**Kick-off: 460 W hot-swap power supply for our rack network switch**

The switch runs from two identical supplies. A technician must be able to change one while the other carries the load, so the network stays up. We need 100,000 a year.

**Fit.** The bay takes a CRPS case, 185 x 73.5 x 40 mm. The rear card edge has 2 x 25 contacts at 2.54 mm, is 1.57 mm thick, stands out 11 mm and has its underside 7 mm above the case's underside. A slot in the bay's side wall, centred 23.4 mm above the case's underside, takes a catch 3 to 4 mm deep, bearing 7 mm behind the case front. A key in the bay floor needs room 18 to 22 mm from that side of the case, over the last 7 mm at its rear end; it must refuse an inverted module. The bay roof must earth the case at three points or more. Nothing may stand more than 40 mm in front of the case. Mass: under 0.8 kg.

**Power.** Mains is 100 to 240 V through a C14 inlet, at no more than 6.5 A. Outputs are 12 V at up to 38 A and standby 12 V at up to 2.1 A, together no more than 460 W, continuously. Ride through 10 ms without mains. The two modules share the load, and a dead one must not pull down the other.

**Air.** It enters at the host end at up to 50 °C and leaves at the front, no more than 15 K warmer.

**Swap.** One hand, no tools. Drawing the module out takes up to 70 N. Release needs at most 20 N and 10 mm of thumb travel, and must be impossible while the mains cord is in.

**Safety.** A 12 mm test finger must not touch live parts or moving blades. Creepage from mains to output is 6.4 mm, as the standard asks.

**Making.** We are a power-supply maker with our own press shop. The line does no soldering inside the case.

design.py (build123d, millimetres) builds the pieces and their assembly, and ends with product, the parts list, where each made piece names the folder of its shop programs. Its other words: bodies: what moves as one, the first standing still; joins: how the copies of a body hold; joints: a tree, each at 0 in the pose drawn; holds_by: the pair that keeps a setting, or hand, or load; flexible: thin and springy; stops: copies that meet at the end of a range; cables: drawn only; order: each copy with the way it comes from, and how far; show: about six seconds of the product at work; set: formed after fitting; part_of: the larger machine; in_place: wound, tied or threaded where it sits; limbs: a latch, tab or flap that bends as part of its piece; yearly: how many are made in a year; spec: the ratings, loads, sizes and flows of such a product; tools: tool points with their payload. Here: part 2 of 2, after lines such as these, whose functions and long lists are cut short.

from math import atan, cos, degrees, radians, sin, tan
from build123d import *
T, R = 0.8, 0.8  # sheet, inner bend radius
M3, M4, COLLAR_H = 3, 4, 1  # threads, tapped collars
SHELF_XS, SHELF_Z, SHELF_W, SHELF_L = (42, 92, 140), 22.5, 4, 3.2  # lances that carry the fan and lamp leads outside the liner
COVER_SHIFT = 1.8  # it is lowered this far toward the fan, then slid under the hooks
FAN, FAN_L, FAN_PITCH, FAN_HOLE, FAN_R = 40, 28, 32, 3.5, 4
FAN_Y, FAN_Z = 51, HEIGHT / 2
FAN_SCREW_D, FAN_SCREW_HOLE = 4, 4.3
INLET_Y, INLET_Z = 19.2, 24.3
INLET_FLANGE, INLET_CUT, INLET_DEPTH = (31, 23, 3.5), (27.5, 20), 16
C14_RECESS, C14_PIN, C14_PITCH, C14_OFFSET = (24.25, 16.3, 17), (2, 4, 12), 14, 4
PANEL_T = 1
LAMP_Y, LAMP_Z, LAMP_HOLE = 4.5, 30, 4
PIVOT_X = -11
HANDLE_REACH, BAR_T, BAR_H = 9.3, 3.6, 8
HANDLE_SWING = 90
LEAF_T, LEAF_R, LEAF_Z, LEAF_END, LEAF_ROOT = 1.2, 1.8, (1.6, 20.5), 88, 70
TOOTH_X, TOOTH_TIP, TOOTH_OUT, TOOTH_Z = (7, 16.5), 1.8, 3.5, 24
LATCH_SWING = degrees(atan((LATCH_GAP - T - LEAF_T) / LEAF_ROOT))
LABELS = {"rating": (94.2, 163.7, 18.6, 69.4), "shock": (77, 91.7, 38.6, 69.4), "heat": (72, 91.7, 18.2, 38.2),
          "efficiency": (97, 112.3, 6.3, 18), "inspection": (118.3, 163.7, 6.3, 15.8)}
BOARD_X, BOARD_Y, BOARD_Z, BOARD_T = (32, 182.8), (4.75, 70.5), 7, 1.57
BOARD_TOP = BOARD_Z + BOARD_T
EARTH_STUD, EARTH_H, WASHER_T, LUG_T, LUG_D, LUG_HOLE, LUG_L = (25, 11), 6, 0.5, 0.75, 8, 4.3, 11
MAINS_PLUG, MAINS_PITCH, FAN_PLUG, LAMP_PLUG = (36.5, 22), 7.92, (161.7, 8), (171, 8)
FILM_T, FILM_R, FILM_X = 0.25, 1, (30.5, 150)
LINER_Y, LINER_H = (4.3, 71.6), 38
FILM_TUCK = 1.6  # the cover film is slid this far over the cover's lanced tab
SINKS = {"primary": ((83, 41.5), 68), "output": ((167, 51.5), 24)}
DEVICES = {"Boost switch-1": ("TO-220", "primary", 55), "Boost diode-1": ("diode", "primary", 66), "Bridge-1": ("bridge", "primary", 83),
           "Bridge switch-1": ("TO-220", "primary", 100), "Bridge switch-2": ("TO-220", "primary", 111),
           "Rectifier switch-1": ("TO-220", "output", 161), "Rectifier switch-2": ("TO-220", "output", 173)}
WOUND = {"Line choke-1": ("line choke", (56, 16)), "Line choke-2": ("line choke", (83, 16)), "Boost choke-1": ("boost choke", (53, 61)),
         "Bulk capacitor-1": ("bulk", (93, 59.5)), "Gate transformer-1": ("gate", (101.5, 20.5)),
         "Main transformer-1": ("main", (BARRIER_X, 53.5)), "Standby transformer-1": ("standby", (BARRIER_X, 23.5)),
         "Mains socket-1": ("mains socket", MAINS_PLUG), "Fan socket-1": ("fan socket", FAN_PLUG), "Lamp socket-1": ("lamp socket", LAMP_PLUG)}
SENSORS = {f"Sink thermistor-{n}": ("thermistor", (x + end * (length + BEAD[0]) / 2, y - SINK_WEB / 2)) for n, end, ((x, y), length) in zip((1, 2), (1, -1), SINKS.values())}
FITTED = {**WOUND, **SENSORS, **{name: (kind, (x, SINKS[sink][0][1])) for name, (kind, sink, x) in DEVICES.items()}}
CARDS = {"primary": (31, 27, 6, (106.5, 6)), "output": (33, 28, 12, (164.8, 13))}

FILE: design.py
def thread(d, pitch, start, end, male=True):
    return [{"male": male, "d": d, "pitch": pitch, "from": [0, 0, start], "to": [0, 0, end]}]


def copies(name, first, last):
    return [f"{name}-{n}" for n in range(first, last + 1)]


def part(name, material, finish, grams):
    return {"bought": name, "material": material, "finish": finish, "grams": grams}

def lead(d, finish, *points):
    """A wire through pairs of a place and a direction."""
    return {"d": d, "finish": finish, "through": [["case", list(at), list(way)] for at, way in points]}


REAR, DOWN, TAB_X = (1, 0, 0), (0, 0, -1), INLET_DEPTH + 5
DUCT_Y, DUCT_X = (T + LINER_Y[0]) / 2, (FILM_X[0] + 2, FILM_X[1] + 1)  # between the wall and the liner
STEEL = {"material": "galvanised steel DX51D", "finish": "zinc steel"}
FAN_NAME = "fan 40 x 28 12 V 6.1 W 24.9 CFM 486 Pa"
LABEL_COPIES = [f"{name.title()} label-1" for name in LABELS]
product = {
    "name": "460 W hot-swap power supply",
    "yearly": 100000,
    "pieces": {
        "Base": {"folder": "base", **STEEL},
        "Cover": {"folder": "cover", **STEEL, "set": True},
        "Front panel": {"folder": "front_panel", **STEEL},
        "Ground spring": {"folder": "ground_spring", "material": "stainless spring steel 301", "finish": "stainless steel"},
        "Latch": {"folder": "latch", "material": "stainless steel 420", "finish": "stainless steel"},
        "Thumb grip": {"folder": "thumb_grip", "material": "PC-ABS V0", "finish": "#585858 plastic"},
        "Handle": {"folder": "handle", "material": "PA6-GF30", "finish": "black plastic"},
        "Main board": {"folder": "main_board", "material": "FR4", "finish": "green plastic"},
        **{f"{name.title()} control board": {"folder": f"{name}_control_board", "material": "FR4", "finish": "green plastic"} for name in CARDS},
        **{f"{name.title()} heat sink": {"folder": f"{name}_heat_sink", "material": "aluminium 6063-T6", "finish": "aluminium"} for name in SINKS},
        "Liner": {"folder": "liner", "material": "PC V0", "finish": "black plastic", "flexible": True},
        "Cover film": {"folder": "cover_film", "material": "PC V0", "finish": "black plastic", "flexible": True},
        **{f"{name.title()} label": {"folder": f"{name}_label", "material": "PET", "finish": "white plastic" if name in ("rating", "inspection") else "#f8e820 plastic"} for name in LABELS},
        "Handle pin": {"bought": "countersunk semi-tubular rivet 2 x 5", "material": "steel", "finish": "blackened steel", "set": True},
        "Wave washer": {"bought": "wave spring washer 2.2 x 4.4 x 0.1, free height 0.5", "material": "stainless spring steel 301", "finish": "stainless steel"},
        "Fan frame": {"bought": FAN_NAME, "material": "PBT-GF30 V0", "finish": "black plastic", "grams": 24},
        "Fan rotor": {"bought": FAN_NAME, "material": "PBT-GF30 V0", "finish": "black plastic", "grams": 18},
        "Fan screw": {"bought": "thread-forming pan head fan screw 4 x 10", "material": "steel", "finish": "zinc steel", "threads": thread(FAN_SCREW_D, -1.4, 0, -10)},
        "Inlet": {"bought": "IEC appliance inlet C14, 10 A, snap-in, 1 mm panel, solder tabs", "material": "PA6 V0", "finish": "black plastic", "grams": 11},
        "Case screw": {"bought": "flat head chassis screw M3 x 4, head 5.5 x 0.72 at 120 degrees, cross recess, locking patch", "material": "steel", "finish": "zinc steel", "threads": thread(M3, 0.5, -0.7, -4)},
        "Latch rivet": {"bought": "countersunk rivet 2.5 x 4", "material": "steel", "finish": "zinc steel", "set": True},
        **{name: {"bought": f"rivet bush M{size} x {height}, serrated shank for 0.8 sheet", "material": "steel", "finish": "zinc steel", "set": True, "threads": thread(size, pitch, height, 0, male=False)}
           for name, size, pitch, height in (("Standoff", M3, 0.5, BOARD_Z), ("Earth stud", M4, 0.7, EARTH_H))},
        # These screws take locking lacquer, and the devices lie on thermal paste; neither is drawn
        "Board screw": {"bought": "ISO7045 M3x6"},
        "Earth screw": {"bought": "ISO7045 M4x6"},
        "Device screw": {"bought": "ISO7045 M3x8"},
        "Toothed washer": {"bought": "toothed lock washer DIN 6797 M4", "material": "spring steel", "finish": "zinc steel"},
        "Earth lug": part("crimp ring terminal M4, 0.5-1.5 mm2", "copper, tinned", "tin", 0.4),
        "Status lamp": part("snap-in panel LED 3 mm, green and amber, 2 V 10 mA, two leads", "PC V0", "green plastic", 0.5),
        "Sink pin": part("knurled solder pin 2 x 10, collar 3.2 x 3", "brass, tinned", "tin", 0.4),
        "Sink thermistor": part("NTC thermistor 100k 1%, B 4250, epoxy bead", "epoxy", "black plastic", 0.1),
        **{f"{name.title()} header": part(f"right-angle board-to-board connector, {2 * card[2]} pins at 2.54", "brass in PBT", "black plastic", card[2] / 4) for name, card in CARDS.items()},
        "Bridge": part("bridge rectifier GBU8K, 800 V 8 A, loss 8 W", "epoxy", "black plastic", 4),
        "Boost switch": part("MOSFET 650 V 0.11 ohm, TO-220F, loss 5 W", "epoxy", "black plastic", 2),
        "Boost diode": part("silicon carbide diode 600 V 6 A, TO-220F, loss 2.5 W", "epoxy", "black plastic", 2),
        "Bridge switch": part("MOSFET 600 V 0.19 ohm, TO-220F, loss 2 W", "epoxy", "black plastic", 2),
        "Rectifier switch": part("MOSFET 40 V 2 milliohm, TO-220F, loss 3 W", "epoxy", "black plastic", 2),
        "Isolation switch": part("MOSFET 30 V 1 milliohm, flat package 5 x 6, loss 0.4 W", "epoxy", "black plastic", 0.1),

        "Line choke": part("common-mode choke 2 x 4 mH 6 A, ring 21 x 11, loss 1.5 W", "ferrite and copper", "copper", 16),
        "Boost choke": part("boost choke 400 uH 8 A, ring 27 x 14, loss 5 W", "powder core and copper", "copper", 45),
        "Bulk capacitor": part("electrolytic capacitor 270 uF 450 V, 22 x 45, 105 C", "aluminium", "#4a2a20 plastic", 30),
        "Capacitor bed": {"bought": "bead of neutral-cure silicone adhesive, V0", "material": "silicone", "finish": "white rubber"},
        "Gate transformer": part("gate-drive transformer EE10, 1:1:1, secondaries opposed", "ferrite and copper", "#e8c820 plastic", 3),
        "Main transformer": part("resonant transformer PQ32/25, 16:1+1, 460 VA, 200 uH, leakage 40 uH, loss 7 W", "ferrite and copper", "#e8c820 plastic", 85),
        "Standby transformer": part("flyback transformer RM8, 500 uH, 12.5 V 2.5 A and 15 V 50 mA, loss 1 W", "ferrite and copper", "#e8c820 plastic", 14),
        "Mains socket": part("board socket, 2 ways at 7.92, 250 V 10 A", "brass in PBT", "white plastic", 1),
        "Fan socket": part("board socket, 4 ways at 2", "brass in PBT", "white plastic", 0.5),
        "Lamp socket": part("board socket, 2 ways at 2", "brass in PBT", "white plastic", 0.3),
    },

    "bodies": {"case": ["Base-1"], "handle": ["Handle-1", *copies("Handle pin", 1, 2), *copies("Wave washer", 1, 2)], "rotor": ["Fan rotor-1"]},
    "joins": [["Ground spring-1", "Cover-1", "stake"], ["Thumb grip-1", "Latch-1", "overmould"], ["Inlet-1", "Front panel-1", "snap"],
              *[[pin, "Handle-1", "stake"] for pin in copies("Handle pin", 1, 2)],
              *[[standoff, "Base-1", "stake"] for standoff in (*copies("Standoff", 1, 5), "Earth stud-1")],
              *[[rivet, "Latch-1", "stake"] for rivet in copies("Latch rivet", 1, 2)], ["Status lamp-1", "Front panel-1", "snap"],
              *[[pin, "Primary heat sink-1", "press"] for pin in copies("Sink pin", 1, 2)],
              *[[pin, "Output heat sink-1", "press"] for pin in copies("Sink pin", 3, 4)],
              *[[name, "Main board-1", "solder"] for name in (*FITTED, *copies("Isolation switch", 1, 3), *copies("Sink pin", 1, 4), "Primary header-1", "Output header-1")],
              *[[f"{name.title()} header-1", f"{name.title()} control board-1", "solder"] for name in CARDS],
              *[[name, "Main board-1", "glue"] for name in ("Capacitor bed-1", *copies("Line choke", 1, 2), "Boost choke-1", "Main transformer-1")],
              ["Bulk capacitor-1", "Capacitor bed-1", "glue"], *[[sensor, f"{name.title()} heat sink-1", "glue"] for sensor, name in zip(SENSORS, SINKS)],
              *[[film, "Cover-1", "glue"] for film in (*LABEL_COPIES, "Cover film-1")]],
    "joints": [
        {"name": "handle", "type": "hinge", "on": "case", "moves": "handle", "at": [PIVOT_X, FAN_Y, FAN_Z], "axis": [0, 1, 0], "range": [-HANDLE_SWING, HANDLE_SWING], "holds_by": ["Wave washer-1", "Front panel-1"]},
        {"name": "fan", "type": "hinge", "on": "case", "moves": "rotor", "at": [PANEL_T, FAN_Y, FAN_Z], "axis": [1, 0, 0]}],
    "limbs": [{"name": "latch", "of": "Latch-1", "box": [[-40, -5, 0], [LEAF_ROOT, 20, TOOTH_Z + 1]], "at": [LEAF_ROOT, T + LEAF_T / 2, 10], "axis": [0, 0, -1], "range": [0, LATCH_SWING], "with": ["Thumb grip-1"]}],
    "stops": [{"joint": "latch", "at": LATCH_SWING, "between": ["latch", "Front panel-1"]},
              *[{"joint": "handle", "at": side * HANDLE_SWING, "between": ["Handle-1", "Front panel-1"]} for side in (-1, 1)]],
    "cables": [  # the inlet comes with its leads and plug on; fan and lamp leads are sleeved, and only their cores are drawn
        lead(2, "brown plastic", ((TAB_X, INLET_Y + C14_OFFSET / 2, INLET_Z + C14_PITCH / 2), REAR), ((MAINS_PLUG[0], MAINS_PLUG[1] + MAINS_PITCH / 2, BOARD_TOP + 2), DOWN)),  # live
        lead(2, "blue plastic", ((TAB_X, INLET_Y + C14_OFFSET / 2, INLET_Z - C14_PITCH / 2), REAR), ((MAINS_PLUG[0], MAINS_PLUG[1] - MAINS_PITCH / 2, BOARD_TOP + 2), DOWN)),  # neutral
        lead(2, "green plastic", ((TAB_X, INLET_Y - C14_OFFSET / 2, INLET_Z), REAR), ((26, 16.5, 19), DOWN), ((EARTH_STUD[0], 26, 11), DOWN), ((EARTH_STUD[0], EARTH_STUD[1] + LUG_L - 0.5, EARTH_H + 1.65), (0, -1, 0))),  # earth
        *[lead(1, f"{colour} plastic", ((FAN_L - 1, FAN_Y - FAN / 2, 34.5 + off / 2), (0, -1, 0)), ((FAN_L - 1, 10, 30 + off / 2), (0, -1, -1)),
               *[((x, DUCT_Y + 0.5, SHELF_Z + 2.5 + off / 2), REAR) for x in DUCT_X], ((FAN_PLUG[0] + off, FAN_PLUG[1], BOARD_TOP + 2), DOWN))
          for colour, off in (("black", 3), ("red", 1), ("yellow", -1), ("white", -3))],  # fan: return, supply, speed, control
        *[lead(1, f"{colour} plastic", ((9, LAMP_Y, LAMP_Z + off / 2), REAR), *[((x, DUCT_Y - 0.6, SHELF_Z + 2.5 + off / 2), REAR) for x in DUCT_X], ((LAMP_PLUG[0] + off, LAMP_PLUG[1], BOARD_TOP + 2), DOWN))
          for colour, off in (("black", 1), ("red", -1))]],  # lamp
    "order": [
        {"put": ["Base-1"]},
        {"put": [*copies("Standoff", 1, 5), "Earth stud-1"], "from": [0, 0, 1], "travel": 10},
        {"group": "front", "steps": [
            {"put": ["Front panel-1"]},
            {"put": ["Fan frame-1", "Fan rotor-1"], "path": [[0, -1, 0], [40, 0, 0]]},
            {"put": copies("Fan screw", 1, 4), "from": [-1, 0, 0], "travel": 25},
            {"put": ["Handle-1"], "from": [-1, 0, 0], "travel": 15},
            {"put": copies("Wave washer", 1, 2), "from": [0, 0, 1], "travel": 8},
            {"put": ["Handle pin-1"], "from": [0, -1, 0], "travel": 10},
            {"put": ["Handle pin-2"], "from": [0, 1, 0], "travel": 10},
            {"put": ["Inlet-1", "Status lamp-1"], "from": [-1, 0, 0], "travel": 45}]},
        {"put": ["@front"], "from": [-1, 0, 0], "travel": 35},
        {"put": copies("Case screw", 1, 2), "from": [0, 0, -1], "travel": 8},
        {"put": copies("Case screw", 3, 4), "from": [0, 1, 0], "travel": 8},
        {"group": "lever", "steps": [{"put": ["Latch-1"]}, {"put": ["Thumb grip-1"], "from": [-1, 0, 0], "travel": 25}]},  # the grip is moulded on
        {"put": ["@lever"], "path": [[0, TOOTH_OUT + T + 0.1, 0], [-LEAF_END - 20, 0, 0]]},
        {"put": copies("Latch rivet", 1, 2), "from": [0, -1, 0], "travel": 8},
        *[{"put": [name], "from": [0, 0, 1], "travel": 40} for name in ("Earth lug-1", "Toothed washer-1", "Earth screw-1", "Liner-1")],
        *[{"group": f"{name} sink", "steps": [  # a jig holds the leads on the board's pattern while the screws are driven
            {"put": [f"{name.title()} heat sink-1"]},
            {"put": copies("Sink pin", *pins), "from": [0, 0, -1], "travel": 8},
            {"put": [device for device, (_, sink, _) in DEVICES.items() if sink == name], "from": [0, 1, 0], "travel": 10},
            {"put": copies("Device screw", *screws), "from": [0, 1, 0], "travel": 15}]} for name, pins, screws in (("primary", (1, 2), (1, 5)), ("output", (3, 4), (6, 7)))],
        *[{"group": f"{name} card", "steps": [
            {"put": [f"{name.title()} control board-1"]},
            {"put": [f"{name.title()} header-1"], "from": [0, 1, 0], "travel": 8}]} for name in CARDS],
        {"group": "electronics", "steps": [
            {"put": ["Main board-1"]},
            {"put": copies("Isolation switch", 1, 3), "from": [0, 0, 1], "travel": 35},
            {"put": ["Capacitor bed-1"], "in_place": "poured"},
            {"put": list(WOUND), "from": [0, 0, 1], "travel": 35},
            *[{"put": [f"@{name} {kind}"], "from": [0, 0, 1], "travel": 35} for kind in ("sink", "card") for name in SINKS],
            {"put": list(SENSORS), "from": [0, 0, 1], "travel": 35}]},
        {"put": ["@electronics"], "from": [0, 0, 1], "travel": 40},
        {"put": copies("Board screw", 1, 5), "from": [0, 0, 1], "travel": 40},
        {"group": "lid", "steps": [{"put": ["Ground spring-1"]}, {"put": ["Cover-1"], "from": [0, 0, 1], "travel": 35},
                                   {"put": ["Cover film-1"], "path": [[-FILM_TUCK, 0, 0], [0, 0, -35]]}]},
        {"put": ["@lid"], "path": [[0, COVER_SHIFT, 0], [0, 0, 35]]},
        {"put": copies("Case screw", 5, 6), "from": [0, 1, 0], "travel": 8},
        {"put": ["Case screw-7"], "from": [0, -1, 0], "travel": 8},
        {"put": ["Case screw-8"], "from": [0, 0, 1], "travel": 8},
        {"put": LABEL_COPIES, "from": [0, 0, 1], "travel": 5}],
    "show": [{"light": True, "seconds": 0.5}, {"move": {"fan": 1080}, "seconds": 2, "steady": True}, {"light": False, "seconds": 0.3},
             {"move": {"handle": -80}, "seconds": 1}, {"move": {"handle": 0}, "seconds": 1},
             {"move": {"latch": LATCH_SWING}, "seconds": 0.8}, {"move": {"latch": 0}, "seconds": 0.6}],
    "part_of": "network switch",
    "spec": {"volts": 230, "watts": 460, "grams": 710,  # it takes 100 to 240 V, and 460 W is its output
             "loads": [{"on": "Handle-1", "newtons": 80, "way": [-1, 0, 0], "at": [PIVOT_X - HANDLE_REACH + BAR_T, FAN_Y, FAN_Z]}],  # drawing the card edge out
             "mates": [["Base-1", "CRPS"], ["Inlet-1", "C14"], ["Fan frame-1", "fan 40"]],
             "swap": {"pull": [-1, 0, 0], "grip": "Handle-1", "release": "latch", "tools": False},
             "air": {"in": [1, 0, 0], "watts": 63, "rise": 15, "inlet": 50},
             "live": dict.fromkeys(["Primary heat sink-1", *copies("Device screw", 1, 5), *copies("Sink pin", 1, 2)], 375)},
}
